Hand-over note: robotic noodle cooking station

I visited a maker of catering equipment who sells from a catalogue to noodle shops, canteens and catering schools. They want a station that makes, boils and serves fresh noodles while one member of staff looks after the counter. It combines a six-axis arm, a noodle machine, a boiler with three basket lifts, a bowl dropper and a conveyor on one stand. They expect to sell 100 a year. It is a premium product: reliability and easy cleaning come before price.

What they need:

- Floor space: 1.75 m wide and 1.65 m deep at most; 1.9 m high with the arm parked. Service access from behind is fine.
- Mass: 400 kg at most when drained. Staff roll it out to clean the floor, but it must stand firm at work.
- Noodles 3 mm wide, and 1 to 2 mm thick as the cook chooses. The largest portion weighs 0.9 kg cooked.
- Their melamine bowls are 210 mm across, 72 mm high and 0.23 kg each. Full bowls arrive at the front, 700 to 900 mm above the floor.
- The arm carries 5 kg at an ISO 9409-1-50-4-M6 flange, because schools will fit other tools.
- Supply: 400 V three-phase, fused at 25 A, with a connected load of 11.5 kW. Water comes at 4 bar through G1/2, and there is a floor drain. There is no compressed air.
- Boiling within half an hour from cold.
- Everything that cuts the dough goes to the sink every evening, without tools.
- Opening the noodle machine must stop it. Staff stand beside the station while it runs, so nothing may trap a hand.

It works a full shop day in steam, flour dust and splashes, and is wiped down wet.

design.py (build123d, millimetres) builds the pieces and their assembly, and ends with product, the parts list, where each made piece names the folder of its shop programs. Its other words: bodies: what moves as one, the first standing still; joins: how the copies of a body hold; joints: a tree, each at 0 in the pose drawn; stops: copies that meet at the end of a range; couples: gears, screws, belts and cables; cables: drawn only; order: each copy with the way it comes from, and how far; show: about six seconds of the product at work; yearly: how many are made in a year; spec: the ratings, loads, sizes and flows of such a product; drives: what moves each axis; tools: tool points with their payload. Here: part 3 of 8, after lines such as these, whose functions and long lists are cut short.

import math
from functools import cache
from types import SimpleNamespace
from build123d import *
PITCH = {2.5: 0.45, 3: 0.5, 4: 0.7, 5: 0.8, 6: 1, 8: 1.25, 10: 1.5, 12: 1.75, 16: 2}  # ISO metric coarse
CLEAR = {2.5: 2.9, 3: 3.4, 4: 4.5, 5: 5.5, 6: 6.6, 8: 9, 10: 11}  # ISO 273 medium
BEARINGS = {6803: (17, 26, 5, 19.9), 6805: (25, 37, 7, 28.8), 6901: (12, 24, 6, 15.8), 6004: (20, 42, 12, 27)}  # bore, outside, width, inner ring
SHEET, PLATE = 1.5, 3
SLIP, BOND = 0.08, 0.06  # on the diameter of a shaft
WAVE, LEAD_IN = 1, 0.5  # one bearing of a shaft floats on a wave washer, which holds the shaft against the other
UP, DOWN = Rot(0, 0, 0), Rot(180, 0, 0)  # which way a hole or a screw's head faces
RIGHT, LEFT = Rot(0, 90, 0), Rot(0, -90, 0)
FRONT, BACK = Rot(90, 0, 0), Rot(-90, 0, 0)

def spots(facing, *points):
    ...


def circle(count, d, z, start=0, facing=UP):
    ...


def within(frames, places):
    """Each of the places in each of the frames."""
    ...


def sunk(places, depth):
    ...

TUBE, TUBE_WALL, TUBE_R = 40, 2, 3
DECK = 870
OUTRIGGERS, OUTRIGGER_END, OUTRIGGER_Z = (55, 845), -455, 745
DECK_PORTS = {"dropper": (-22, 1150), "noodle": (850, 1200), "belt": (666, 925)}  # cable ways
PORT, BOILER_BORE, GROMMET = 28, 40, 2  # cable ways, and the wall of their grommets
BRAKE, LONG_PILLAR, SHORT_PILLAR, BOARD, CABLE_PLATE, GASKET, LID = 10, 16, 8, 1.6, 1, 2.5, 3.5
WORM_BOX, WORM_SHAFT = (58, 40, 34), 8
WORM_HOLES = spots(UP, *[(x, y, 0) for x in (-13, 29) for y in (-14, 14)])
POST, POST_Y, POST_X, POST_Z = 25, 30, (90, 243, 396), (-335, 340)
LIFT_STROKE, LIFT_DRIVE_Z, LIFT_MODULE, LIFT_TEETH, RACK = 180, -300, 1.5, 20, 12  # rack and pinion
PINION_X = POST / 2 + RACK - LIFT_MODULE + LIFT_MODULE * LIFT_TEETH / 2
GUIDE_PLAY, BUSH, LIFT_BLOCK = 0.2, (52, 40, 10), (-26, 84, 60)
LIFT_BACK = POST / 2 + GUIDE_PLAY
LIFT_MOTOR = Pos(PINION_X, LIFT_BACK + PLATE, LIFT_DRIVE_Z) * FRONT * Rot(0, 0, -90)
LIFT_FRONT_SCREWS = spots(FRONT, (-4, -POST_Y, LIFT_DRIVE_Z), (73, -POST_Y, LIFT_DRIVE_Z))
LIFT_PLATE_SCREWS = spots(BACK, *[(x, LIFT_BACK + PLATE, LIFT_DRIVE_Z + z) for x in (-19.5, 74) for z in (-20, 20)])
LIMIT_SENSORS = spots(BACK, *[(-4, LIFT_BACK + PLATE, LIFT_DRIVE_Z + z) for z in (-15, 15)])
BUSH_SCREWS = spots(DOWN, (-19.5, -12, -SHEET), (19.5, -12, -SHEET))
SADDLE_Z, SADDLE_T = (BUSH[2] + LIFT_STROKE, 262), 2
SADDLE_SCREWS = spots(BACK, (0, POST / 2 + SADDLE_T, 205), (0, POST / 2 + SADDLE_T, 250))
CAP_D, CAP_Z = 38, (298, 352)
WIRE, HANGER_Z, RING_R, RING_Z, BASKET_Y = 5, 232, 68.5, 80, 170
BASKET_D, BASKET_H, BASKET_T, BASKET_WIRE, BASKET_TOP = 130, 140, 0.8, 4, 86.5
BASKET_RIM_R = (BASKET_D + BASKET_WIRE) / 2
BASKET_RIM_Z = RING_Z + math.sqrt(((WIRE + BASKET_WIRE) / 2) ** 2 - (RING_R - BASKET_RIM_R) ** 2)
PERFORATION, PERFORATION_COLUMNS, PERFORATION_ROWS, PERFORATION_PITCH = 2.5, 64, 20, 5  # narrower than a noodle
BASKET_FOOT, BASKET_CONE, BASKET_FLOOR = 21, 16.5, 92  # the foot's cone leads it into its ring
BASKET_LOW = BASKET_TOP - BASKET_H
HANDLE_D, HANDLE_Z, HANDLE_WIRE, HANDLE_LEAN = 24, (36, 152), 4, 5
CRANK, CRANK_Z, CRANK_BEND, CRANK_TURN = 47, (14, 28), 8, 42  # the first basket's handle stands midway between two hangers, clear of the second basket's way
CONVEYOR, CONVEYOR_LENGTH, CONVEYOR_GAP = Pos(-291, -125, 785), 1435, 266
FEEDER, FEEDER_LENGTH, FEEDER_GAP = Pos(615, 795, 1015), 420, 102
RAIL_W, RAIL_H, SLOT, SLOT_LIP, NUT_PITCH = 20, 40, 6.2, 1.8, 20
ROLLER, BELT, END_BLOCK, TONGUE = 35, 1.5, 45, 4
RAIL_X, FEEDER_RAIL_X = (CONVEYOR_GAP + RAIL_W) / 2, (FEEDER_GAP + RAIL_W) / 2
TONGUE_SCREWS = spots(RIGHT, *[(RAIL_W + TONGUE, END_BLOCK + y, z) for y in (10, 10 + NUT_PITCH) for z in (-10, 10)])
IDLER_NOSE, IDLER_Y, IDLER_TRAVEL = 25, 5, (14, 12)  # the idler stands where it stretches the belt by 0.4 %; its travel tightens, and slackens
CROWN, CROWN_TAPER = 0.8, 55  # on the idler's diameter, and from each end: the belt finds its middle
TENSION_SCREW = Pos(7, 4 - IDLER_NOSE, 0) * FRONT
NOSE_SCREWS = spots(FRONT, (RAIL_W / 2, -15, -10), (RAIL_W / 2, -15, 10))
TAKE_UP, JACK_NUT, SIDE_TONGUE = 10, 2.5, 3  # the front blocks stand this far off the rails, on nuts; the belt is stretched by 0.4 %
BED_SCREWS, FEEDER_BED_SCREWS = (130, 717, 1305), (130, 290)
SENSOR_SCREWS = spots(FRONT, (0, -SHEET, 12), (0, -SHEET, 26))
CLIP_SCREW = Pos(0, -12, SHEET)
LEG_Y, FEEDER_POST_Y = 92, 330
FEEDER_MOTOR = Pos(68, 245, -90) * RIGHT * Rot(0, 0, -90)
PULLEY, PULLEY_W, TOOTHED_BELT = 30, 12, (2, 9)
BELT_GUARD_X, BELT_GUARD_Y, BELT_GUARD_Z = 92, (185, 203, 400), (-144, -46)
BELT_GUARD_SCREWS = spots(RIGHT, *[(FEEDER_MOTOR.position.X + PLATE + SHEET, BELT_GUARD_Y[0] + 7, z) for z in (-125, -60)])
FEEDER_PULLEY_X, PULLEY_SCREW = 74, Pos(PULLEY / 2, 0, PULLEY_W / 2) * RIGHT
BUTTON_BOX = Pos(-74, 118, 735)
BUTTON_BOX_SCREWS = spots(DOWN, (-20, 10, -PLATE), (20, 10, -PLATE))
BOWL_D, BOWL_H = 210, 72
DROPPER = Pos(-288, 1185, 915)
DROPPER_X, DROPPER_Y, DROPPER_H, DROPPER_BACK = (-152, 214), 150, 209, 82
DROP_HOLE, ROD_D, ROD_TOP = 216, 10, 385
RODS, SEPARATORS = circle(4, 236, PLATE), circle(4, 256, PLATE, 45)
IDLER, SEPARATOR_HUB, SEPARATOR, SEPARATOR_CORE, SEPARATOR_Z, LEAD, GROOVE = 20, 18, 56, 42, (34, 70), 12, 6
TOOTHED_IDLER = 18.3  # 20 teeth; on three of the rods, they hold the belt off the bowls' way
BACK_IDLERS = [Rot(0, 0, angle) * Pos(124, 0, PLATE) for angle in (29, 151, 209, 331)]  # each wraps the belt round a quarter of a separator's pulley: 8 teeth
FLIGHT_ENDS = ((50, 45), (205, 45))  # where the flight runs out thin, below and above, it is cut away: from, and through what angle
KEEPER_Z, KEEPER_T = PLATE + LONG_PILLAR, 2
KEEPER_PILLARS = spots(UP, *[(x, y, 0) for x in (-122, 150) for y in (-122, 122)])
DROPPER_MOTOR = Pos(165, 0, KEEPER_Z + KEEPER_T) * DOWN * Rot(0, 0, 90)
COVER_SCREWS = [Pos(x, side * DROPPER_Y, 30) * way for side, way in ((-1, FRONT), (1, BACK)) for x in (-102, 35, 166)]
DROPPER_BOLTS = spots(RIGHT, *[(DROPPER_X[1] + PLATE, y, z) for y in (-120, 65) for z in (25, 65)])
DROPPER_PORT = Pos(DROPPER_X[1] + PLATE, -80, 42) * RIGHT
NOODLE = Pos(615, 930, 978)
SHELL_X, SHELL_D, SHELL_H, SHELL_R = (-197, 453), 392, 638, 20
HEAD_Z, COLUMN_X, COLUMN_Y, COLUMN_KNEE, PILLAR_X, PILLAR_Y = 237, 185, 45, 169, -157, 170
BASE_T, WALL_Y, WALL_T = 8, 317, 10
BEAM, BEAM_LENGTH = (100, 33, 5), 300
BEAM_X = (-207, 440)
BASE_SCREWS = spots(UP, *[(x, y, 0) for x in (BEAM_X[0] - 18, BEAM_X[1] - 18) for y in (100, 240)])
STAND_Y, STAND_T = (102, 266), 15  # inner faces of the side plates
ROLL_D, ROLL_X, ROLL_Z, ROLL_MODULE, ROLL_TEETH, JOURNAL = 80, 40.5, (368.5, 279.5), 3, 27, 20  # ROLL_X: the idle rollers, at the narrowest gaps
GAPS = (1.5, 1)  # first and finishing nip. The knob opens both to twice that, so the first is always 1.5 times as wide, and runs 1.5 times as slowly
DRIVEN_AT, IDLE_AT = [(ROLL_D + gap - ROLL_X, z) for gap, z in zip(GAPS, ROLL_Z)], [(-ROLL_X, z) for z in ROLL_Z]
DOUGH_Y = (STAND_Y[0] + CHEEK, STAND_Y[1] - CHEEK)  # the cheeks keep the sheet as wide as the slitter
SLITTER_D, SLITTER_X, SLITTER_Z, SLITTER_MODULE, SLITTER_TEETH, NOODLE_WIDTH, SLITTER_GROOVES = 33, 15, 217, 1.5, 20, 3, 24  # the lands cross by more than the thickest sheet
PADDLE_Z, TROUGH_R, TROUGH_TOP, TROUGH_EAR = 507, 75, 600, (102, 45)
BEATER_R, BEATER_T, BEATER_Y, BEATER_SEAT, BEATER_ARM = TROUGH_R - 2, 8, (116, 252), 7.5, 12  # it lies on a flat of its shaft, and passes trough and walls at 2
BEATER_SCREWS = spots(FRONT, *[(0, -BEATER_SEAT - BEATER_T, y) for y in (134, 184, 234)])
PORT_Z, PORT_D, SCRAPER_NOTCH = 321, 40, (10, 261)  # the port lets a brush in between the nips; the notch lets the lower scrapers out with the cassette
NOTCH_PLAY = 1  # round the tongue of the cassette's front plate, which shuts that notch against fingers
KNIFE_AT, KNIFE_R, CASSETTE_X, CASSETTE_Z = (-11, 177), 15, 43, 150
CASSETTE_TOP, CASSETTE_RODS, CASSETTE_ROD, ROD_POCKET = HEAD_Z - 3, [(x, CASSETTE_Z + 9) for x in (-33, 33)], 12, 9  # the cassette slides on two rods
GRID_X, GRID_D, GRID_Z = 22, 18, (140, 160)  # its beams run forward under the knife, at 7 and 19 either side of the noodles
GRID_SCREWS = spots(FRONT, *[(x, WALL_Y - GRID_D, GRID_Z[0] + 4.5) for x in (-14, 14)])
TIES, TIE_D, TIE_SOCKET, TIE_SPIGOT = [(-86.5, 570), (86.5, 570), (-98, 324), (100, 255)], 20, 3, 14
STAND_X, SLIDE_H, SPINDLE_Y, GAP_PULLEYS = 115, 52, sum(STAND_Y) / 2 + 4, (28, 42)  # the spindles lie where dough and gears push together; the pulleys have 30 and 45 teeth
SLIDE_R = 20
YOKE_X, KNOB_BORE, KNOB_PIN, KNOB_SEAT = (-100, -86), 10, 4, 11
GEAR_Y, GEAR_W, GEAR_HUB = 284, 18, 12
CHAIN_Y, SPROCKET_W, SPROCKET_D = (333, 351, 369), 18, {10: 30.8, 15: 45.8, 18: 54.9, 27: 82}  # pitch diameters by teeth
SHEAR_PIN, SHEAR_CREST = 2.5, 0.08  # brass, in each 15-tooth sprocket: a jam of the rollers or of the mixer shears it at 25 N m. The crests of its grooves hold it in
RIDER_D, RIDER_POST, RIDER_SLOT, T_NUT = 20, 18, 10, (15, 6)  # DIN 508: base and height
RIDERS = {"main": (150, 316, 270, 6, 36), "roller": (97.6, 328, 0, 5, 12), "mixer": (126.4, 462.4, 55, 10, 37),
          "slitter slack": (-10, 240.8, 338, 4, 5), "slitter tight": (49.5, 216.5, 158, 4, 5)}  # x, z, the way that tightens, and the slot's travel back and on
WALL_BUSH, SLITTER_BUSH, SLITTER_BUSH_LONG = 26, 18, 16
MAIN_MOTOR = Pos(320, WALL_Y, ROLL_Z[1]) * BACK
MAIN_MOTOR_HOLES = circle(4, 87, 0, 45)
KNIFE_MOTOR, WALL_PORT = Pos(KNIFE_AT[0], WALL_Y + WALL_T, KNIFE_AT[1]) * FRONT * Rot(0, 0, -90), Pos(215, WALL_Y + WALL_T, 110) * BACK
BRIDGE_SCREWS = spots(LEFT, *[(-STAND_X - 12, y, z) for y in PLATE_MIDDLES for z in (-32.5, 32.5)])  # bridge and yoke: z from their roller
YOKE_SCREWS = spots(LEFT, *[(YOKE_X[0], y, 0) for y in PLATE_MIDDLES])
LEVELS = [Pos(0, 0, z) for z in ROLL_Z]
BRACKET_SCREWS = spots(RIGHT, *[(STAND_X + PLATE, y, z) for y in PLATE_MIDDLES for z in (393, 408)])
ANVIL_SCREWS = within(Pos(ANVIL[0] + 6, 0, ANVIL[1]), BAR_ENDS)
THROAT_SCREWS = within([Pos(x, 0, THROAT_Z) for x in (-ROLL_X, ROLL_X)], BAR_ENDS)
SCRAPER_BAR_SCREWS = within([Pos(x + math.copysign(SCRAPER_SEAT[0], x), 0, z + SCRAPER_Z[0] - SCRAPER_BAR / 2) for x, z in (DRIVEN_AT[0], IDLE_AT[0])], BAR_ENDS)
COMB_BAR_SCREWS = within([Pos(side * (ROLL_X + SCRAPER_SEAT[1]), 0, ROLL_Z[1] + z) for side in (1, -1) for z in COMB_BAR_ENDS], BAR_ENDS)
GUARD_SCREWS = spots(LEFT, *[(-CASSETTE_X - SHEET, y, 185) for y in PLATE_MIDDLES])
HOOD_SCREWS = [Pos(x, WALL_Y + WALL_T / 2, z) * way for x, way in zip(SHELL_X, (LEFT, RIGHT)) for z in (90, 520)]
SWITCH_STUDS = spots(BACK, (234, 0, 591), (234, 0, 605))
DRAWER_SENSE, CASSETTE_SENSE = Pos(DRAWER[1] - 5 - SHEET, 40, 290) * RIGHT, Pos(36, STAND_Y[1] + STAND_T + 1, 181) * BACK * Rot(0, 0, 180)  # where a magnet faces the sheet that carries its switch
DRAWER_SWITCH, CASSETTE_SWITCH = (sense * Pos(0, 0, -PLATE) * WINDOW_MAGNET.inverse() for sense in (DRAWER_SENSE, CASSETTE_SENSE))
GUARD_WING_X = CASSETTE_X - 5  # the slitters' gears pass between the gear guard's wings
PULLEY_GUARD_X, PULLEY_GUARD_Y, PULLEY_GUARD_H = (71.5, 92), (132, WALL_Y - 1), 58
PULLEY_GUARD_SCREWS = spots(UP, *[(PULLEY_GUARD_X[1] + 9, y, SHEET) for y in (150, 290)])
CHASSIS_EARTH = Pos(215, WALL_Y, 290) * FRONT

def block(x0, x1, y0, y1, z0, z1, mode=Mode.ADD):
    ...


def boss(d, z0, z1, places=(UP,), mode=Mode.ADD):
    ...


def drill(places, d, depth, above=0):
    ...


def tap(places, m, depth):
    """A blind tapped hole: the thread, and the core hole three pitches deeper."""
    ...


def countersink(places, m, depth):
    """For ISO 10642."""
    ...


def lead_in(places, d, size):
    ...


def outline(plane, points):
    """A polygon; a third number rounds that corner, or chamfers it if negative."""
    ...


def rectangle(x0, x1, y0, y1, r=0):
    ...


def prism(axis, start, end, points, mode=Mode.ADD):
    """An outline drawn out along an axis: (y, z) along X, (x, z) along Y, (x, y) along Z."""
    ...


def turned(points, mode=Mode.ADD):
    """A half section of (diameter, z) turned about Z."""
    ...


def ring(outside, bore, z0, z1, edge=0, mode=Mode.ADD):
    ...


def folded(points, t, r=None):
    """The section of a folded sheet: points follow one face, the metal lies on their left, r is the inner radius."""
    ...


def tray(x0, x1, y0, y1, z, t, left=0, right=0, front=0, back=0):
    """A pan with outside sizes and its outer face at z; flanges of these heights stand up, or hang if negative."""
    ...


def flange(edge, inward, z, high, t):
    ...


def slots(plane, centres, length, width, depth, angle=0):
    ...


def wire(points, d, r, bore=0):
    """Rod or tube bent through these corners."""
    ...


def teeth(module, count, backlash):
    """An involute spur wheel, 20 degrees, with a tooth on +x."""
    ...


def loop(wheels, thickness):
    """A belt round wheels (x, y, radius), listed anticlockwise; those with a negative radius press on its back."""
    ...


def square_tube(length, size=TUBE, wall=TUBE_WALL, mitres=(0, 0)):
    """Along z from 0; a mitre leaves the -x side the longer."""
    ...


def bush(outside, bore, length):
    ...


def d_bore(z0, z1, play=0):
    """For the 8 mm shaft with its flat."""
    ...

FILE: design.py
def gear(module, count, width, hub_d, hub_length, bore, screw, backlash, key=None):
    """Teeth from z = 0, then the hub with its set screw on +x."""
    with BuildPart() as p:
        extrude(teeth(module, count, backlash), width)
        boss(hub_d, width, width + hub_length)
        drill([Pos(0, 0, width + hub_length)], bore, width + hub_length)
        if key:
            block(0, bore / 2 + key[1], -key[0] / 2, key[0] / 2, 0, width + hub_length, Mode.SUBTRACT)
        drill([Pos(hub_d / 2, 0, width + hub_length / 2) * RIGHT], screw, hub_d / 2)
    return p.part


def make_lift_pinion():
    return gear(LIFT_MODULE, LIFT_TEETH, 10, 20, 7, WORM_SHAFT, 4, 0.1)


def make_lift_guide():
    """The post slides in its channel; the pinion turns in the pocket beside it."""
    x0, x1, high = LIFT_BLOCK
    z0, z1, side = LIFT_DRIVE_Z - high / 2, LIFT_DRIVE_Z + high / 2, POST / 2 + GUIDE_PLAY
    with BuildPart() as p:
        block(x0, x1, SHEET - POST_Y, LIFT_BACK, z0, z1)
        block(-side, side, -side, LIFT_BACK, z0, z1, Mode.SUBTRACT)
        block(0, PINION_X + 20, -RACK / 2 - 1.5, LIFT_BACK, z0, z1, Mode.SUBTRACT)
        tap(sunk(LIFT_FRONT_SCREWS, SHEET), 5, 12)
        tap(sunk(LIFT_PLATE_SCREWS, PLATE), 4, 13)
    return p.part


def make_lift_motor_plate():
    x0, x1, high = LIFT_BLOCK
    with BuildPart() as p:
        prism("Y", LIFT_BACK, LIFT_BACK + PLATE, rectangle(x0, x1, LIFT_DRIVE_Z - 42, LIFT_DRIVE_Z + high / 2 - 5, 2))
        drill(LIFT_PLATE_SCREWS, CLEAR[4], PLATE)
        drill(LIMIT_SENSORS, 8, PLATE)
        drill(within(LIFT_MOTOR, Pos(0, 0, PLATE)), 10, PLATE)
        countersink(within(LIFT_MOTOR * Pos(0, 0, PLATE), WORM_HOLES), 4, PLATE)
    return p.part


def make_limit_sensor():
    with BuildPart() as p:
        boss(8, 0.5 - PLATE, 24)
    return p.part


def make_post_bush():
    wide, deep, high = BUSH
    side = POST / 2 + GUIDE_PLAY
    with BuildPart() as p:
        prism("Z", 0, high, rectangle(-wide / 2, wide / 2, -deep / 2, deep / 2, 5))
        prism("Z", 0, high, rectangle(-side, side, -side, side, TUBE_R + GUIDE_PLAY), Mode.SUBTRACT)
        drill(sunk(BUSH_SCREWS, SHEET), 4, high)
    return p.part


def make_hanger_saddle():
    side, back = POST / 2 + 0.1 + SADDLE_T, POST / 2 + SADDLE_T
    with BuildPart() as p:
        prism("Z", *SADDLE_Z, folded([(side, -8), (side, back), (-side, back), (-side, -8)], SADDLE_T))
        drill(SADDLE_SCREWS, CLEAR[4], SADDLE_T)
    return p.part


HANGER_X = POST / 2 + 0.1 + SADDLE_T + WIRE / 2
HANGER_Y = BASKET_Y - math.sqrt((RING_R + WIRE) ** 2 - HANGER_X ** 2)
HANGER_LEG = [(HANGER_Y, RING_Z - 8), (HANGER_Y, RING_Z + 34), (16, HANGER_Z), (-17, HANGER_Z)]
HANGER_PATH = [(-HANGER_X, y, z) for y, z in HANGER_LEG] + [(HANGER_X, y, z) for y, z in HANGER_LEG[::-1]]
HANGER_BEND = 8


def make_hanger_arm():
    with BuildPart() as p:
        wire(HANGER_PATH, WIRE, HANGER_BEND)
    return p.part


def hoop(radius, d):
    with BuildPart() as p:
        Torus(radius, d / 2)
    return p.part


def make_hanger_ring():
    return hoop(RING_R, WIRE)


def make_basket_rim():
    return hoop(BASKET_RIM_R, BASKET_WIRE)


def make_post_cap():
    low, top = CAP_Z
    with BuildPart() as p:
        turned([(0, low), (CAP_D, low), (CAP_D, top, 2), (0, top)])
        prism("Z", low, POST_Z[1], rectangle(-LIFT_BACK, LIFT_BACK, -LIFT_BACK, LIFT_BACK, TUBE_R), Mode.SUBTRACT)
        drill(circle(16, CAP_D + 3.4, top, 11.25), 5, top - low)  # flutes
    return p.part


PERFORATIONS = [(360 * (k + 0.25 + row % 2 / 2) / PERFORATION_COLUMNS, BASKET_TOP - 17 - row * PERFORATION_PITCH) for row in range(PERFORATION_ROWS) for k in range(1 - row % 2, PERFORATION_COLUMNS - row % 2)]  # none at the seam


def make_basket_wall():
    with BuildPart() as p:
        ring(BASKET_D, BASKET_D - 2 * BASKET_T, BASKET_LOW + BASKET_FOOT, BASKET_TOP)
        drill([Rot(0, 0, angle) * Pos(BASKET_D / 2, 0, z) * RIGHT for angle, z in PERFORATIONS], PERFORATION, 2, above=1)
    return p.part


FOOT_FORM = [(BASKET_FLOOR / 2 - 6, 0), (BASKET_D / 2 - BASKET_CONE, 0), (BASKET_D / 2, BASKET_CONE), (BASKET_D / 2, BASKET_FOOT)]  # its outside


def make_basket_foot():
    with BuildPart() as p:
        revolve(outline(Plane.XZ, folded(FOOT_FORM, BASKET_T, 2)), Axis.Z)
    return p.part


def make_basket_floor():
    with BuildPart() as p:
        boss(BASKET_FLOOR, 0, BASKET_T)
        drill([hole for k in range(1, 8) for hole in circle(6 * k, 2 * PERFORATION_PITCH * k, BASKET_T)], PERFORATION, BASKET_T)
    return p.part


def make_basket_key():
    """Its point drops between the hanger's legs, and turns the handle to where the arm looks for it."""
    half, top, y = HANGER_X - WIRE / 2 - 0.3, BASKET_RIM_Z + BASKET_WIRE / 2, -RING_R - WIRE / 2 - SHEET
    with BuildPart() as p:
        prism("X", -half, half, folded([(y, top - 30), (y, top), (-BASKET_D / 2 - 0.3, top)], SHEET))
        for side in (-1, 1):
            prism("Y", y - SHEET, y, [(side * half, top - 10), (side * half, top - 30), (side * 2, top - 30)], Mode.SUBTRACT)
    return p.part


STAY_X, STAY_BEND = (HANDLE_D + HANDLE_WIRE) / 2, 12
STAY_PATH = [(-STAY_X, 0, 0), (-STAY_X, 0, HANDLE_Z[1] + 42), (STAY_X, 0, HANDLE_Z[1] + 42), (STAY_X, 0, 0)]
CRANKED_LEG = [(0, 0), (0, CRANK_Z[0]), (-CRANK, CRANK_Z[1]), (-CRANK, STAY_PATH[1][2])]
CRANKED_PATH = [(-STAY_X, y, z) for y, z in CRANKED_LEG] + [(STAY_X, y, z) for y, z in CRANKED_LEG[::-1]]


def make_handle_stay():
    with BuildPart() as p:
        wire(STAY_PATH, HANDLE_WIRE, STAY_BEND)
    return p.part


def make_cranked_stay():
    with BuildPart() as p:
        wire(CRANKED_PATH, HANDLE_WIRE, CRANK_BEND)
    return p.part

def make_basket_handle():
    """Sprung between the legs of its stay, which lie in its grooves."""
    with BuildPart() as p:
        turned([(0, HANDLE_Z[0]), (HANDLE_D + 3, HANDLE_Z[0], -1.5), (HANDLE_D + 3, HANDLE_Z[1], -1.5), (0, HANDLE_Z[1])])
        for side in (-1, 1):
            block(side * HANDLE_D / 2, side * HANDLE_D, -HANDLE_WIRE / 2, HANDLE_WIRE / 2, *HANDLE_Z, Mode.SUBTRACT)
    return p.part


# ---------------------------------------------------------------- conveyors

def rail_section():
    """Aluminium profile 20 x 40, slot 6; its cores take M5."""
    slot = [(SLOT / 2, 0), (SLOT / 2, SLOT_LIP), (5.5, SLOT_LIP), (5.5, 3.3), (2.7, 6.1)]
    slot = [(-u, depth) for u, depth in slot] + slot[::-1]
    w, h = RAIL_W / 2, RAIL_H / 2
    half = [(u, depth - h) for u, depth in slot] + [(w, -h)] + [(w - depth, z + u) for z in (-10, 10) for u, depth in slot] + [(w, h)]
    return half + [(-x, -z) for x, z in half]


RAIL_HOLLOW = [(-4.5, -4.5), (4.5, -4.5), (4.5, 4.5), (-4.5, 4.5)]
RAIL_CORES, RAIL_THREAD = spots(UP, (0, -10, 0), (0, 10, 0)), 15


def rail(length, tapped_ends=False, side_holes=(), upright_holes=()):
    with BuildPart() as p:
        prism("Z", 0, length, rail_section())
        prism("Z", 0, length, RAIL_HOLLOW, Mode.SUBTRACT)
        boss(5 - PITCH[5], 0, length, RAIL_CORES, Mode.SUBTRACT)
        if tapped_ends:
            drill(within([Pos(0, 0, length), DOWN], RAIL_CORES), 5, RAIL_THREAD)
        drill(spots(RIGHT, *[(RAIL_W / 2, 0, z) for z in side_holes]), 4, RAIL_W)
        drill(spots(BACK, *[(0, RAIL_H / 2, z) for z in upright_holes]), CLEAR[5], RAIL_H)
    return p.part


def make_conveyor_rail():
    return rail(CONVEYOR_LENGTH - 2 * END_BLOCK, side_holes=[y - END_BLOCK for y in BED_SCREWS])


def make_feeder_rail():
    return rail(FEEDER_LENGTH - 2 * END_BLOCK, True, [y - END_BLOCK for y in FEEDER_BED_SCREWS], [LEG_Y + 10 - END_BLOCK, FEEDER_POST_Y - END_BLOCK])


def make_feeder_leg():
    return rail(FEEDER.position.Z - RAIL_H / 2 - DECK, True)


def make_feeder_spacer():
    return bush(16, 6, FEEDER.position.Z - RAIL_H / 2 - NOODLE.position.Z)


def make_slot_nut():
    """Two M4 in a strip; z = 0 is the profile's face."""
    with BuildPart() as p:
        prism("X", -NUT_PITCH / 2 - 6, NUT_PITCH / 2 + 6, [(-5, -SLOT_LIP), (-5, -3.2), (-2.8, -5.4), (2.8, -5.4), (5, -3.2), (5, -SLOT_LIP), (2.9, -SLOT_LIP), (2.9, -0.6), (-2.9, -0.6), (-2.9, -SLOT_LIP)])
        drill(spots(UP, (-NUT_PITCH / 2, 0, 0), (NUT_PITCH / 2, 0, 0)), 4, 6)
    return p.part


def end_block(nose=RAIL_H / 2):
    """x = 0 faces the belt; the tongue lies on the rail's outside."""
    h = RAIL_H / 2
    with BuildPart() as p:
        prism("X", 0, RAIL_W + TONGUE, [(-nose, -h, h - 0.5), (END_BLOCK + 40, -h), (END_BLOCK + 40, h), (-nose, h, h - 0.5)])
        block(0, RAIL_W, END_BLOCK, END_BLOCK + 40, -h, h, Mode.SUBTRACT)
        countersink(TONGUE_SCREWS, 4, TONGUE)
    return p.part


def make_idler_block():
    with BuildPart() as p:
        add(end_block(IDLER_NOSE))
        slots(Plane.YZ, [(IDLER_Y + (IDLER_TRAVEL[1] - IDLER_TRAVEL[0]) / 2, 0)], sum(IDLER_TRAVEL) + 12, 12.1, 14)
        drill([TENSION_SCREW], CLEAR[5], 10)
        drill([TENSION_SCREW], 9, 0, above=5)
    return p.part


CONVEYOR_MOTOR = Pos(RAIL_W + TONGUE, 0, 0) * LEFT * Rot(0, 0, 90)  # on a drive block


def make_drive_block():
    _, outside, width, _ = BEARINGS[6901]
    with BuildPart() as p:
        add(end_block())
        drill([LEFT], outside, width)
        drill([LEFT], outside - 5, RAIL_W + TONGUE)
        seats = within(CONVEYOR_MOTOR * Pos(0, 0, 18), WORM_HOLES[2:])
        drill(seats, CLEAR[4], 18)
        drill(seats, 7.5, 0, above=6)
    return p.part


def feeder_block(end, tongue=0):
    _, outside, width, _ = BEARINGS[6901]
    h = RAIL_H / 2
    with BuildPart() as p:
        prism("X", 0, RAIL_W + tongue, rectangle(-h, END_BLOCK + 10 if tongue else end, -h, h, 1))
        block(0, RAIL_W, end, END_BLOCK + 20, -h, h, Mode.SUBTRACT)
        drill([LEFT], outside, width)
        drill([LEFT], outside - 5, width + 0.5)
        drill([LEFT], 11, RAIL_W + tongue)
        drill(NOSE_SCREWS, CLEAR[5], end + 15)
        drill(NOSE_SCREWS, 9, 0, above=5)
    return p.part


def make_feeder_block():
    return feeder_block(END_BLOCK)


def make_take_up_block():
    """Nuts on its screws jack it off the rail, to stretch and track the belt; its tongue slides on the rail's outside."""
    return feeder_block(END_BLOCK - TAKE_UP, SIDE_TONGUE)


def driven_roller(gap, tail):
    """Journals for 6901 bearings; the tail has a flat."""
    seat, half = 12.01, gap / 2
    with BuildPart() as p:
        turned([(0, -half - 5.8), (seat, -half - 5.8, -0.4), (seat, -half), (15, -half), (15, 1.5 - half), (ROLLER, 1.5 - half, -0.5), (ROLLER, half - 1.5, -0.5), (15, half - 1.5), (15, half),
                (seat, half), (seat, half + 5.8, -0.4), (WORM_SHAFT - 0.02, half + 5.8), (WORM_SHAFT - 0.02, half + tail, -0.4), (0, half + tail)])
        block(WORM_SHAFT / 2 - 1.01, WORM_SHAFT, -WORM_SHAFT, WORM_SHAFT, half + RAIL_W + 1, half + tail, Mode.SUBTRACT)
    return p.part


def make_drive_roller():
    return driven_roller(CONVEYOR_GAP, 44)


def make_feeder_roller():
    return driven_roller(FEEDER_GAP, 36)


def make_idler_roller():
    _, outside, width, _ = BEARINGS[6901]
    half = CONVEYOR_GAP / 2 - 1.5
    with BuildPart() as p:
        turned([(outside, -half, -0.4), (ROLLER - CROWN, -half), (ROLLER, CROWN_TAPER - half), (ROLLER, half - CROWN_TAPER), (ROLLER - CROWN, half),
                (outside, half, -0.4), (outside, half - width), (19, half - width), (19, width - half), (outside, width - half)])
    return p.part


def make_idler_axle():
    half, shoulder, seat = CONVEYOR_GAP / 2 + 13.7, CONVEYOR_GAP / 2 - 1.5 - BEARINGS[6901][2], 12.01
    with BuildPart() as p:
        turned([(0, -half), (seat, -half, -0.4), (seat, -shoulder), (15, -shoulder), (15, shoulder), (seat, shoulder), (seat, half, -0.4), (0, half)])
        drill(spots(FRONT, *[(0, -7, side * (CONVEYOR_GAP / 2 + TENSION_SCREW.position.X)) for side in (-1, 1)]), 5, 14)
    return p.part


def flat_belt(length, gap):
    with BuildPart() as p:
        extrude(Plane.YZ * loop([(0, 0, ROLLER / 2), (length, 0, ROLLER / 2)], BELT), gap / 2 - 3, both=True)
    return p.part


def make_conveyor_belt():
    return flat_belt(CONVEYOR_LENGTH - IDLER_Y, CONVEYOR_GAP)


def make_feeder_belt():
    return flat_belt(FEEDER_LENGTH, FEEDER_GAP)


def bed_screws(gap, places):
    return [Pos(side * (gap / 2 - SHEET), y, 0) * way for side, way in ((-1, RIGHT), (1, LEFT)) for y in places]


def slider_bed(length, gap, screws):
    with BuildPart() as p:
        prism("Y", END_BLOCK + 2, length - END_BLOCK - 2, folded([(gap / 2, -10), (gap / 2, ROLLER / 2), (-gap / 2, ROLLER / 2), (-gap / 2, -10)], SHEET))
        drill(bed_screws(gap, screws), CLEAR[4], SHEET)
    return p.part


def make_conveyor_bed():
    return slider_bed(CONVEYOR_LENGTH, CONVEYOR_GAP, BED_SCREWS)


def make_feeder_bed():
    return slider_bed(FEEDER_LENGTH, FEEDER_GAP, FEEDER_BED_SCREWS)


def sensor_clip(roof):
    with BuildPart() as p:
        prism("X", -9, 9, folded([(-22, 0), (0, 0), (0, 34 - SHEET)] + [(roof, 34 - SHEET)] * bool(roof), SHEET))
        drill([CLIP_SCREW], CLEAR[4], SHEET)
        drill(SENSOR_SCREWS, CLEAR[3], SHEET)
    return p.part


def make_sensor_clip():
    return sensor_clip(0)


def make_sensor_hood():
    return sensor_clip(34)


def make_bowl_sensor():
    with BuildPart() as p:
        prism("Y", 0, 12, rectangle(-10, 10, 4, 30.5, 1))
        drill(sunk(SENSOR_SCREWS, SHEET), 3, 8)
    return p.part


def motor_slots(place, angle):
    """The motor slides 3 mm either way, to tension its belt."""
    slots(Plane(place), [(0, 0)], 16, 10, 2 * PLATE, angle)
    slots(Plane(place), [tuple(hole.position)[:2] for hole in WORM_HOLES], CLEAR[4] + 6, CLEAR[4], 2 * PLATE, angle)


def make_feeder_motor_bracket():
    x, (_, y, _), deck = FEEDER_MOTOR.position.X + PLATE, FEEDER_MOTOR.position, DECK - FEEDER.position.Z
    with BuildPart() as p:
        prism("Y", BELT_GUARD_Y[0], y + 24, folded([(x - 40, deck), (x, deck), (x, BELT_GUARD_Z[1])], PLATE))
        motor_slots(FEEDER_MOTOR, 0)
        drill(sunk(BELT_GUARD_SCREWS, SHEET), 4, PLATE)
    return p.part


def make_belt_guard():
    """Shuts the motor's pulley and its toothed belt in, between the deck and the noodle machine's base."""
    x, (tab, front, rear) = FEEDER_MOTOR.position.X + PLATE, BELT_GUARD_Y
    with BuildPart() as p:
        prism("Z", *BELT_GUARD_Z, folded([(BELT_GUARD_X, rear), (BELT_GUARD_X, front), (x, front), (x, tab)], SHEET))
        drill(BELT_GUARD_SCREWS, CLEAR[4], SHEET)
    return p.part


def make_feeder_drive_belt():
    with BuildPart() as p:
        extrude(Plane.YZ * loop([(FEEDER_MOTOR.position.Y, FEEDER_MOTOR.position.Z, PULLEY / 2), (FEEDER_LENGTH, 0, PULLEY / 2)], TOOTHED_BELT[0]), TOOTHED_BELT[1] / 2, both=True)
    return p.part


def make_jog_knob():
    with BuildPart() as p:
        turned([(0, 0), (38, 0), (38, 28, 9), (0, 28)])
        d_bore(0, 15, 0.2)
    return p.part


def make_button_shelf():
    with BuildPart() as p:
        prism("Z", -PLATE, 0, rectangle(-34, 34, OUTRIGGERS[0] + TUBE / 2 - BUTTON_BOX.position.Y, 34))
        drill(BUTTON_BOX_SCREWS, CLEAR[4], PLATE)
    return p.part


def make_button_box():
    with BuildPart() as p:
        prism("Z", 0, 52, rectangle(-34, 34, -34, 34, 4))
        drill([Pos(0, 0, 52)], 22, 20)
        drill(sunk(BUTTON_BOX_SCREWS, PLATE), 4, 9)
    return p.part


def make_mushroom(head=40):
    """For a 22 mm hole."""
    with BuildPart() as p:
        turned([(0, -20), (22, -20), (22, 0), (28, 0), (28, 16), (head, 18), (head, 28, 6), (0, 28)])
    return p.part


def make_push_button():
    with BuildPart() as p:
        turned([(0, -20), (22, -20), (22, 0), (28, 0), (28, 5, -1), (20, 5), (20, 7), (0, 7)])
    return p.part


def make_bowl():
    with BuildSketch() as section:
        with BuildLine():
            Polyline((0, 4), (38, 4), (39, 0), (43, 0), (44, 9))
            Spline((44, 9), (72, 32), (BOWL_D / 2 - 5, BOWL_H - 3))
            Polyline((BOWL_D / 2 - 5, BOWL_H - 3), (BOWL_D / 2, BOWL_H - 3), (BOWL_D / 2, BOWL_H), (BOWL_D / 2 - 7, BOWL_H))
            Spline((BOWL_D / 2 - 7, BOWL_H), (69, 34), (38, 9))
            Polyline((38, 9), (0, 7), (0, 4))
        make_face()
    with BuildPart() as p:
        revolve(Plane.XZ * section.sketch, Axis.Z)
    return p.part


# ---------------------------------------------------------------- bowl dropper

def make_dropper_pan():
    inset = SHEET + 0.2
    with BuildPart() as p:
        tray(DROPPER_X[0] + inset, DROPPER_X[1], inset - DROPPER_Y, DROPPER_Y - inset, 0, PLATE, right=DROPPER_BACK - 2, front=45, back=45)
        drill([Pos(0, 0, PLATE)], DROP_HOLE, PLATE)
        drill(RODS + SEPARATORS + BACK_IDLERS, CLEAR[5], PLATE)
        drill([Pos(DROPPER_MOTOR.position.X, 0, PLATE)], 14, PLATE)
        drill([Pos(*tuple(s.position)[:2], PLATE) for s in within(DROPPER_MOTOR, WORM_HOLES)], 8, PLATE)  # for the key that sets the belt
        drill(within(Pos(0, 0, PLATE), KEEPER_PILLARS), 3, PLATE)
        drill(sunk(COVER_SCREWS, inset), CLEAR[4], PLATE)
        drill(sunk(DROPPER_BOLTS, PLATE), CLEAR[5], PLATE)
        drill(sunk([DROPPER_PORT], PLATE), 12, PLATE)
    return p.part


def make_corner_bar():
    """Ties the pan's sides to its back, which carries it."""
    with BuildPart() as p:
        block(-5, 5, -5, 5, 2 * PLATE, 45)
    return p.part


def make_dropper_cover():
    with BuildPart() as p:
        tray(*DROPPER_X, -DROPPER_Y, DROPPER_Y, DROPPER_H, SHEET, -DROPPER_H, DROPPER_BACK - DROPPER_H, -DROPPER_H, -DROPPER_H)
        drill([Pos(0, 0, DROPPER_H)], 2 * RODS[0].position.X - ROD_D / 2, SHEET)
        drill(within(Pos(0, 0, DROPPER_H - PLATE), RODS), ROD_D + 0.5, SHEET)  # steady the rods
        drill(COVER_SCREWS, CLEAR[4], SHEET)
    return p.part


def make_dropper_bracket():
    x, deck = DROPPER_X[1], DECK - DROPPER.position.Z
    with BuildPart() as p:
        prism("Z", deck, DROPPER_BACK, folded([(x + 58, 100), (x, 100), (x, -178), (x + 58, -178)], PLATE))
        prism("Y", -180, 102, [(x + 24, DROPPER_BACK), (x + 58, 0), (x + 58, DROPPER_BACK)], Mode.SUBTRACT)
        drill(DROPPER_BOLTS, CLEAR[5], PLATE)
        drill([DROPPER_PORT], 12, PLATE)
    return p.part


def tapped_rod(length):
    with BuildPart() as p:
        boss(ROD_D, 0, length)
        tap([DOWN], 5, 11)
    return p.part


def make_guide_rod():
    return tapped_rod(ROD_TOP - PLATE)


def make_separator_axle():
    return tapped_rod(SEPARATOR_Z[1] - PLATE)


def make_idler_pin():
    return tapped_rod(LONG_PILLAR + 2 * KEEPER_T)


def make_separator():
    """The lowest bowl's rim is screwed down its groove, and the next rim is held until the following turn."""
    low, top = (z - PLATE for z in SEPARATOR_Z)
    with BuildPart() as turn:
        sweep(outline(Plane.XZ, rectangle(SEPARATOR_CORE / 2, SEPARATOR / 2 + 1, -GROOVE / 2, GROOVE / 2)), Helix(LEAD, LEAD, SEPARATOR / 2, mode=Mode.PRIVATE), is_frenet=True)
    with BuildPart() as p:
        turned([(ROD_D + 0.2, 0), (SEPARATOR_HUB - SLIP, 0, -0.5), (SEPARATOR_HUB - SLIP, low), (SEPARATOR, low), (SEPARATOR, top), (ROD_D + 0.2, top)])
        for k in range(-1, 4):
            add(turn.part.moved(Pos(0, 0, low + k * LEAD + 1)), mode=Mode.SUBTRACT)
        for (start, angle), z in zip(FLIGHT_ENDS, (low, top - 2)):
            with BuildSketch() as end:
                SlotArc(CenterArc((0, 0), SEPARATOR_CORE / 2 + 5.2, start, angle, mode=Mode.PRIVATE), 10)
            extrude(Plane.XY.offset(z) * end.sketch, 2, dir=(0, 0, 1), mode=Mode.SUBTRACT)
        drill([Pos(-SEPARATOR_HUB / 2, 0, 0.5 + PULLEY_W / 2) * LEFT], 4.2, SEPARATOR_HUB / 2)  # the pulley's screw stands in it
    return p.part


def make_belt_idler():
    return bush(IDLER, ROD_D + 0.2, LONG_PILLAR - 0.5)


def make_keeper_plate():
    """Covers the belt, and keeps pulleys and idlers on their axles."""
    with BuildPart() as p:
        prism("Z", KEEPER_Z, KEEPER_Z + KEEPER_T, rectangle(-136, 196, -136, 136, 8))
        top = Pos(0, 0, KEEPER_Z + KEEPER_T)
        drill([top], DROP_HOLE, KEEPER_T)
        drill(within(top * Pos(0, 0, -PLATE), RODS + BACK_IDLERS), ROD_D + 0.5, KEEPER_T)
        drill(within(top * Pos(0, 0, -PLATE), SEPARATORS), SEPARATOR_HUB + 1.5, KEEPER_T)
        drill(within(top, KEEPER_PILLARS), CLEAR[3], KEEPER_T)
        motor_slots(DROPPER_MOTOR, 90)
    return p.part


def make_dropper_belt():
    wheel = lambda place, d: (place.position.X, place.position.Y, d / 2)
    wheels = [wheel(DROPPER_MOTOR, PULLEY)]
    for k, place in enumerate(SEPARATORS):
        pair = [wheel(BACK_IDLERS[k], -IDLER), wheel(place, PULLEY)]
        wheels += (pair[::-1] if k % 2 else pair) + [wheel(rod, TOOTHED_IDLER) for rod in RODS[k + 1:k + 2]]
    with BuildPart() as p:
        extrude(loop(wheels, TOOTHED_BELT[0]), TOOTHED_BELT[1] / 2, dir=(0, 0, 1), both=True)
    return p.part


# ---------------------------------------------------------------- noodle machine

INNER_X = (SHELL_X[0] + SHEET, SHELL_X[1] - SHEET)
STAND_OUT = (STAND_Y[0] - STAND_T, STAND_Y[1] + STAND_T)
SLIDE_X = (YOKE_X[1], -ROLL_X + 26)  # both idle rollers run in sliding blocks
FEEDER_POSTS = spots(UP, *[(side * FEEDER_RAIL_X, FEEDER.position.Y + FEEDER_POST_Y - NOODLE.position.Y, 0) for side in (-1, 1)])
NOODLE_PORT = Pos(DECK_PORTS["noodle"][0] - NOODLE.position.X, DECK_PORTS["noodle"][1] - NOODLE.position.Y, 0)


def axle(x, z, y=0):
    """A shaft's place: its z runs to the rear."""
    return Pos(x, y, z) * BACK


def beam(holes=()):
    high, wide, wall = BEAM
    with BuildPart() as p:
        prism("Y", 0, BEAM_LENGTH, [(0, 0), (0, high), (-wide, high), (-wide, high - wall), (-wall, high - wall), (-wall, wall), (-wide, wall), (-wide, 0)])
        drill(spots(UP, *[(-18, y, high) for y in holes]), CLEAR[8], wall)
    return p.part


BEAM_Y = (-33, 40)  # front ends of the left and the right beam


def make_left_beam():
    return beam([s.position.Y - BEAM_Y[0] for s in BASE_SCREWS[:2]])


def make_right_beam():
    return beam([s.position.Y - BEAM_Y[1] for s in BASE_SCREWS[2:]])


def make_backing_beam():
    return beam()


def make_noodle_base():
    x0, x1 = BEAM_X[0] - BEAM[1], SHELL_X[1]
    with BuildPart() as p:
        prism("Z", -BASE_T, 0, [(x0, BEAM_Y[0], 3), (-74, BEAM_Y[0], 3), (-74, 40, 4), (x1, 40, 3), (x1, SHELL_D, 3), (x0, SHELL_D, 3)])
        countersink(BASE_SCREWS, 8, BASE_T)
        drill(FEEDER_POSTS, 5, BASE_T)
        drill(sunk(PULLEY_GUARD_SCREWS, SHEET), 4, BASE_T)
        drill([NOODLE_PORT], PORT + 2 * GROMMET, BASE_T)
        slots(Plane.XY, [(FEEDER_PULLEY_X + PULLEY_W / 2, 205)], 130, 16, BASE_T, 90)
    return p.part


def make_cable_duct():
    """Keeps the water that runs over the deck out of the cabinet."""
    return bush(45, 41, BEAM[0])


def make_base_rail():
    return square_tube(270, 25)


def make_chassis_wall():
    x0, x1, top = INNER_X[0] + 0.2, INNER_X[1] - 0.2, SHELL_H - 6
    face = lambda x, z: Pos(x, WALL_Y, z) * FRONT
    with BuildPart() as p:
        prism("Y", WALL_Y, WALL_Y + WALL_T, [(x0, 0), (x1, 0), (x1, top, SHELL_R), (x0, top, SHELL_R)])
        drill([face(x, z) for x, z in TIES], 10.2, WALL_T)
        drill([face(x, z) for x, z in (*DRIVEN_AT, (0, PADDLE_Z))], WALL_BUSH + 0.2, WALL_T)
        drill([face(MAIN_MOTOR.position.X, MAIN_MOTOR.position.Z)], 28, WALL_T)
        drill([CHASSIS_EARTH], 5, WALL_T)
        drill([face(SLITTER_X, SLITTER_Z)], SLITTER_BUSH + 0.2, WALL_T)
        countersink(within(MAIN_MOTOR * Pos(0, 0, WALL_T), MAIN_MOTOR_HOLES), 8, WALL_T)
        countersink(within(KNIFE_MOTOR * Pos(0, 0, WALL_T), WORM_HOLES), 4, WALL_T)
        drill([face(*KNIFE_AT), WALL_PORT], 12, WALL_T)
        drill([face(x, z) for x, z in CASSETTE_RODS], CASSETTE_ROD + 0.1, WALL_T)
        drill(sunk(GRID_SCREWS, GRID_D), 4, WALL_T)
        for x, z, angle, back, on in RIDERS.values():
            slots(Plane(face(x, z) * Rot(0, 0, angle)), [((on - back) / 2, 0)], back + on + T_NUT[0] + RIDER_SLOT - 2, RIDER_SLOT, WALL_T)
        prism("Y", WALL_Y, WALL_Y + WALL_T, rectangle(175, 400, 400, 580, 30), Mode.SUBTRACT)
        tap(sunk(HOOD_SCREWS, SHEET + 0.2), 4, 8)
    return p.part


def switch_holes(sense, switch):
    drill([sense * DOWN], 12, SHEET)
    drill(within(within(switch, SWITCH_STUDS), DOWN), 3, SHEET)


def make_gear_guard():
    """Shuts the gears off from below, between the cassette and the wall; its wings fold in behind the cassette. Its tab carries the cassette's switch."""
    left, right, low, top, front = -CASSETTE_X - 11, CASSETTE_X + 25, SLITTER_Z - 19, HEAD_Z - 2, CASSETTE_SENSE.position.Y
    with BuildPart() as p:
        prism("Y", front + 2 * SHEET, WALL_Y, folded([(left, top), (left, low), (right, low), (right, top)], SHEET))
        for wing in ([(left, WALL_Y), (left, front), (-GUARD_WING_X, front)], [(GUARD_WING_X, front), (right, front), (right, WALL_Y)]):
            prism("Z", low + 3 * SHEET, top, folded(wing, SHEET))
        prism("X", 4, 48, flange(front, 1, low + SHEET, -31, SHEET))
        switch_holes(CASSETTE_SENSE, CASSETTE_SWITCH)
    return p.part


def make_cassette_rod():
    """Welded into the wall. A thumb screw draws the cassette's front plate onto its end."""
    with BuildPart() as p:
        turned([(0, 0), (CASSETTE_ROD, 0, -1), (CASSETTE_ROD, WALL_Y + 8 - STAND_Y[0] + ROD_POCKET, -0.5), (0, WALL_Y + 8 - STAND_Y[0] + ROD_POCKET)])
        tap([DOWN], 5, 14.5)
    return p.part


def make_light_grid():
    with BuildPart() as p:
        prism("Y", WALL_Y - GRID_D, WALL_Y, rectangle(-GRID_X, GRID_X, *GRID_Z, 2))
        drill(GRID_SCREWS, CLEAR[4], GRID_D)
    return p.part


def make_pulley_guard():
    """Covers the noodle belt's pulley and its toothed belt, beside the rail."""
    (x0, x1), (front, rear), high = PULLEY_GUARD_X, PULLEY_GUARD_Y, PULLEY_GUARD_H
    with BuildPart() as p:
        prism("Y", front + 2 * SHEET, rear, folded([(x1 + 16, SHEET), (x1, SHEET), (x1, high), (x0, high)], SHEET))
        prism("Z", 2 * SHEET, high - 2 * SHEET, folded([(x0, front), (x1, front), (x1, front + 3 * SHEET)], SHEET))
        drill(PULLEY_GUARD_SCREWS, CLEAR[4], SHEET)
    return p.part


def plate_faces(face_y, way):
    """face_y is a plate's inner face, and way points from there to the dough: its two faces, a place on the inner one, and those of some places that are its own."""
    y0, y1 = sorted((face_y, face_y - way * STAND_T))
    return y0, y1, lambda x, z: Pos(x, face_y, z) * (BACK if way > 0 else FRONT), lambda places: [place for place in places if y0 - 0.1 < place.position.Y < y1 + 0.1]


def bearing_seats(seats, number, floating):
    _, outside, width, _ = BEARINGS[number]
    drill(seats, outside, width + WAVE * floating)
    drill(seats, outside - 6, STAND_T)
    lead_in(seats, outside, LEAD_IN)


def scraper_notch(low):
    half, top = SCRAPER_NOTCH
    return [(-half, low, 2), (-half, top, 5.5), (half, top, 5.5), (half, low, 2)]


def side_plate(face_y, way):
    y0, y1, face, own = plate_faces(face_y, way)
    slides = [point for z in ROLL_Z for point in ((-STAND_X, z + SLIDE_H / 2), (SLIDE_X[1], z + SLIDE_H / 2, SLIDE_R), (SLIDE_X[1], z - SLIDE_H / 2, SLIDE_R), (-STAND_X, z - SLIDE_H / 2))]
    low, ties = HEAD_Z + 3, [face(x, z) for x, z in TIES]
    with BuildPart() as p:
        prism("Y", y0, y1, [*scraper_notch(low), (STAND_X, low, 6), (STAND_X, TROUGH_TOP, 6), (-STAND_X, TROUGH_TOP, 6), *slides, (-STAND_X, low, 2)])
        bearing_seats([face(x, z) for x, z in (*DRIVEN_AT, (0, PADDLE_Z))], 6004, way > 0)
        drill(ties, TIE_D + 0.2, TIE_SOCKET)
        drill(ties, CLEAR[8] if way > 0 else TIE_SPIGOT + 0.2, STAND_T)
        countersink(own(THROAT_SCREWS + SCRAPER_BAR_SCREWS), 5, STAND_T)
        tap(own(sunk(within(LEVELS, BRIDGE_SCREWS), 12)), 6, 14.5)
        tap(own(sunk(BRACKET_SCREWS, PLATE)), 5, 11)
        if way > 0:
            drill([face(0, PORT_Z)], PORT_D + 1, STAND_T)
    return p.part


def cassette_plate(face_y, way):
    """With the comb bars and the anvil, the two hold slitters, knife, combs and lower scrapers as one unit for the sink."""
    y0, y1, face, own = plate_faces(face_y, way)
    rods = [face(x, z) for x, z in CASSETTE_RODS]
    beams = [(-GRID_X, CASSETTE_Z), (-GRID_X, GRID_Z[1], 4.5), (GRID_X, GRID_Z[1], 4.5), (GRID_X, CASSETTE_Z)]
    half, top = (size - NOTCH_PLAY for size in SCRAPER_NOTCH)
    tongue = [(half, CASSETTE_TOP, 4.5), (half, top, 4.5), (-half, top, 4.5), (-half, CASSETTE_TOP, 4.5)]
    with BuildPart() as p:
        prism("Y", y0, y1, [(-CASSETTE_X, CASSETTE_Z), *beams * (way < 0), (CASSETTE_X, CASSETTE_Z), (CASSETTE_X, CASSETTE_TOP), *tongue * (way > 0), (-CASSETTE_X, CASSETTE_TOP)])
        bearing_seats([face(x, z) for x, z in ((SLITTER_X, SLITTER_Z), (-SLITTER_X, SLITTER_Z), KNIFE_AT)], 6901, way > 0)
        drill(rods, CASSETTE_ROD + 0.1, ROD_POCKET if way > 0 else STAND_T)
        countersink(own(ANVIL_SCREWS + COMB_BAR_SCREWS), 5, STAND_T)
        tap([Pos(side * CASSETTE_X, (y0 + y1) / 2, GUARD_SCREWS[0].position.Z) * facing for side, facing in ((-1, LEFT), (1, RIGHT))], 4, 8.5)
        if way > 0:
            drill(rods, CLEAR[5], STAND_T)
        else:
            drill([CASSETTE_SENSE * Pos(0, 0, -1)], 8.2, 3)
    return p.part


def make_front_cassette_plate():
    return cassette_plate(STAND_Y[0], 1)


def make_rear_cassette_plate():
    return cassette_plate(STAND_Y[1], -1)


def make_front_side_plate():
    return side_plate(STAND_Y[0], 1)


def make_rear_side_plate():
    return side_plate(STAND_Y[1], -1)


def make_tie_tube():
    return bush(TIE_D, 11, STAND_Y[1] - STAND_Y[0] + 2 * TIE_SOCKET)

def make_wall_spacer():
    """Welded into the wall; the roller stand hangs on its spigot while the tie bolt goes in."""
    long = WALL_Y - STAND_OUT[1]
    with BuildPart() as p:
        turned([(0, -10), (TIE_SPIGOT, -10, -0.8), (TIE_SPIGOT, 0), (TIE_D, 0), (TIE_D, long), (10, long), (10, long + 8, -0.5), (0, long + 8)])
        tap([Pos(0, 0, -10) * DOWN], 8, 19)
    return p.part


def make_sliding_block():
    """z = 0 is its inner face."""
    _, outside, width, _ = BEARINGS[6004]
    half = SLIDE_H / 2 - 0.05
    with BuildPart() as p:
        prism("Z", -STAND_T, 0, [(SLIDE_X[0] + ROLL_X, -half), (SLIDE_X[1] + ROLL_X, -half, SLIDE_R + 0.5), (SLIDE_X[1] + ROLL_X, half, SLIDE_R + 0.5), (SLIDE_X[0] + ROLL_X, half)])
        drill([UP], outside, width)
        drill([UP], outside - 6, STAND_T)
        tap([Pos(SLIDE_X[0] + ROLL_X, 0, -STAND_T / 2) * LEFT], 6, 13)
    return p.part


def make_gap_yoke():
    a, b = STAND_Y[0] + 0.15, STAND_Y[1] - 0.15
    upper = [(STAND_OUT[1], 15), (b, 15, 4.5), (b, 31), (a, 31), (a, 15, 4.5), (STAND_OUT[0], 15)]
    with BuildPart() as p:
        prism("X", *YOKE_X, upper + [(y, -high, *r) for y, high, *r in upper[::-1]])
        drill(YOKE_SCREWS, CLEAR[6], YOKE_X[1] - YOKE_X[0])
        drill([Pos(YOKE_X[0], SPINDLE_Y, 0) * LEFT], 12, YOKE_X[1] - YOKE_X[0])
    return p.part


def make_gap_bridge():
    with BuildPart() as p:
        prism("X", -STAND_X - 12, -STAND_X, rectangle(*STAND_OUT, -39, 39, 3))
        drill(BRIDGE_SCREWS, CLEAR[6], 12)
        drill([Pos(-STAND_X - 12, SPINDLE_Y, 0) * LEFT], 14, 12)
    return p.part


SPINDLE_PIN = Pos(9, 0, -34) * RIGHT
SPINDLE_COLLARS = [YOKE_X[0] + STAND_X - gap for gap in GAPS]


def spindle_section(collar):
    """z = 0 is the bridge's inner face; its collar takes the dough's push and stops the yoke."""
    return [(14 - 0.06, -29, -0.4), (14 - 0.06, 0), (22, 0), (22, collar), (9, collar), (9, collar + 3), (12, collar + 4.5), (12, collar + 16, -1), (0, collar + 16)]


def make_gap_spindle():
    with BuildPart() as p:
        turned([(0, -50), (KNOB_BORE - SLIP, -50, -0.5), (KNOB_BORE - SLIP, -29), *spindle_section(SPINDLE_COLLARS[0])])
        tap([Pos(0, 0, -50) * DOWN], 5, 8.5)
        drill([SPINDLE_PIN], KNOB_PIN, 18)
    return p.part


def make_finishing_spindle():
    with BuildPart() as p:
        turned([(0, -29), *spindle_section(SPINDLE_COLLARS[1])])
    return p.part


def make_gap_belt():
    with BuildPart() as p:
        extrude(Plane.YZ * loop([(SPINDLE_Y, z, seat / 2) for z, seat in zip(ROLL_Z, GAP_PULLEYS)], TOOTHED_BELT[0]), TOOTHED_BELT[1] / 2, both=True)
    return p.part


def make_gap_knob():
    """z = 0 is the shell's side. Its slot takes the spindle's pin; one screw frees it, so that the shell can come off."""
    stem = SHELL_X[0] + STAND_X + 30
    with BuildPart() as p:
        turned([(KNOB_BORE, stem), (18, stem, -0.5), (18, 25), (48, 25, -1), (48, 46, -2), (34, 46), (34, 60, -2), (9.5, 60), (9.5, KNOB_SEAT), (CLEAR[5], KNOB_SEAT), (CLEAR[5], stem + 20), (KNOB_BORE, stem + 20)])
        block(-10, 10, -KNOB_PIN / 2 - 0.05, KNOB_PIN / 2 + 0.05, stem, stem + 7, Mode.SUBTRACT)
    return p.part


def make_knob_bezel():
    with BuildPart() as p:
        turned([(18.4, 0), (62, 0), (62, 24, -2), (18.4, 24)])
    return p.part


def keyed_shaft(body, end, *keys):
    """Journals for 6004 bearings either side of the body's half section; the tail is slotted for 6 mm keys, each from and to."""
    seat, slip, front, rear = JOURNAL + 0.01, JOURNAL - 0.02, STAND_Y[0], STAND_Y[1]
    with BuildPart() as p:
        turned([(0, front - 12), (seat, front - 12, -0.5), (seat, front), (25, front), *body, (25, rear), (seat, rear), (seat, rear + 12), (slip, rear + 13), (slip, end, -0.5), (0, end)])
        for start, stop in keys:
            slots(Plane.YZ.offset(JOURNAL / 2), [(0, (start + stop + 3) / 2)], stop + 3 - start, 6, 3.5, 90)
    return p.part


def roller_body():
    a, b = DOUGH_Y[0] + 0.3, DOUGH_Y[1] - 0.3
    return [(25, a), (ROLL_D, a, -0.5), (ROLL_D, b, -0.5), (25, b)]


SHAFT_END, SHORT_END, GEAR_END = CHAIN_Y[2] + SPROCKET_W, CHAIN_Y[0] + SPROCKET_W, GEAR_Y + GEAR_W + GEAR_HUB
LONG_KEY = 56


def make_driven_roller():
    return keyed_shaft(roller_body(), SHAFT_END, (GEAR_Y, GEAR_END), (SHAFT_END - LONG_KEY, SHAFT_END))


def make_idle_roller():
    return keyed_shaft(roller_body(), GEAR_END, (GEAR_Y, GEAR_END))


def make_mixer_shaft():
    with BuildPart() as p:
        add(keyed_shaft([], SHORT_END))
        block(-15, 15, -15, -BEATER_SEAT, BEATER_Y[0] - 0.5, BEATER_Y[1] + 0.5, Mode.SUBTRACT)
        tap(sunk(BEATER_SCREWS, BEATER_T), 5, 10)
        drill([Pos(0, 0, CHAIN_Y[0]) * SHEAR_HOLE], SHEAR_PIN, 34)
    return p.part


def make_mixer_beater():
    """Its edges sweep the whole trough and its staggered arms knead. Unscrewed, it lifts out through the hopper."""
    half, (front, rear) = math.sqrt(BEATER_R ** 2 - (BEATER_SEAT + BEATER_T) ** 2), BEATER_Y
    faces = (-BEATER_SEAT - BEATER_T, -BEATER_SEAT)
    with BuildPart() as p:
        prism("Y", *faces, rectangle(-half, half, front, rear, 4))
        for side, count in ((-1, 2), (1, 3)):
            pitch = (rear - front - BEATER_ARM) / count
            for k in range(count):
                prism("Y", *faces, rectangle(side * BEATER_ARM, side * (half - BEATER_ARM), front + BEATER_ARM + k * pitch, front + (k + 1) * pitch, 8), Mode.SUBTRACT)
        drill(BEATER_SCREWS, CLEAR[5], BEATER_T)
    return p.part


def make_key(length):
    """DIN 6885 AB, 6 x 6."""
    with BuildPart() as p:
        prism("X", JOURNAL / 2 - 3.5, JOURNAL / 2 + 2.5, [(-3, 0, 2.9), (3, 0, 2.9), (3, length), (-3, length)])
    return p.part
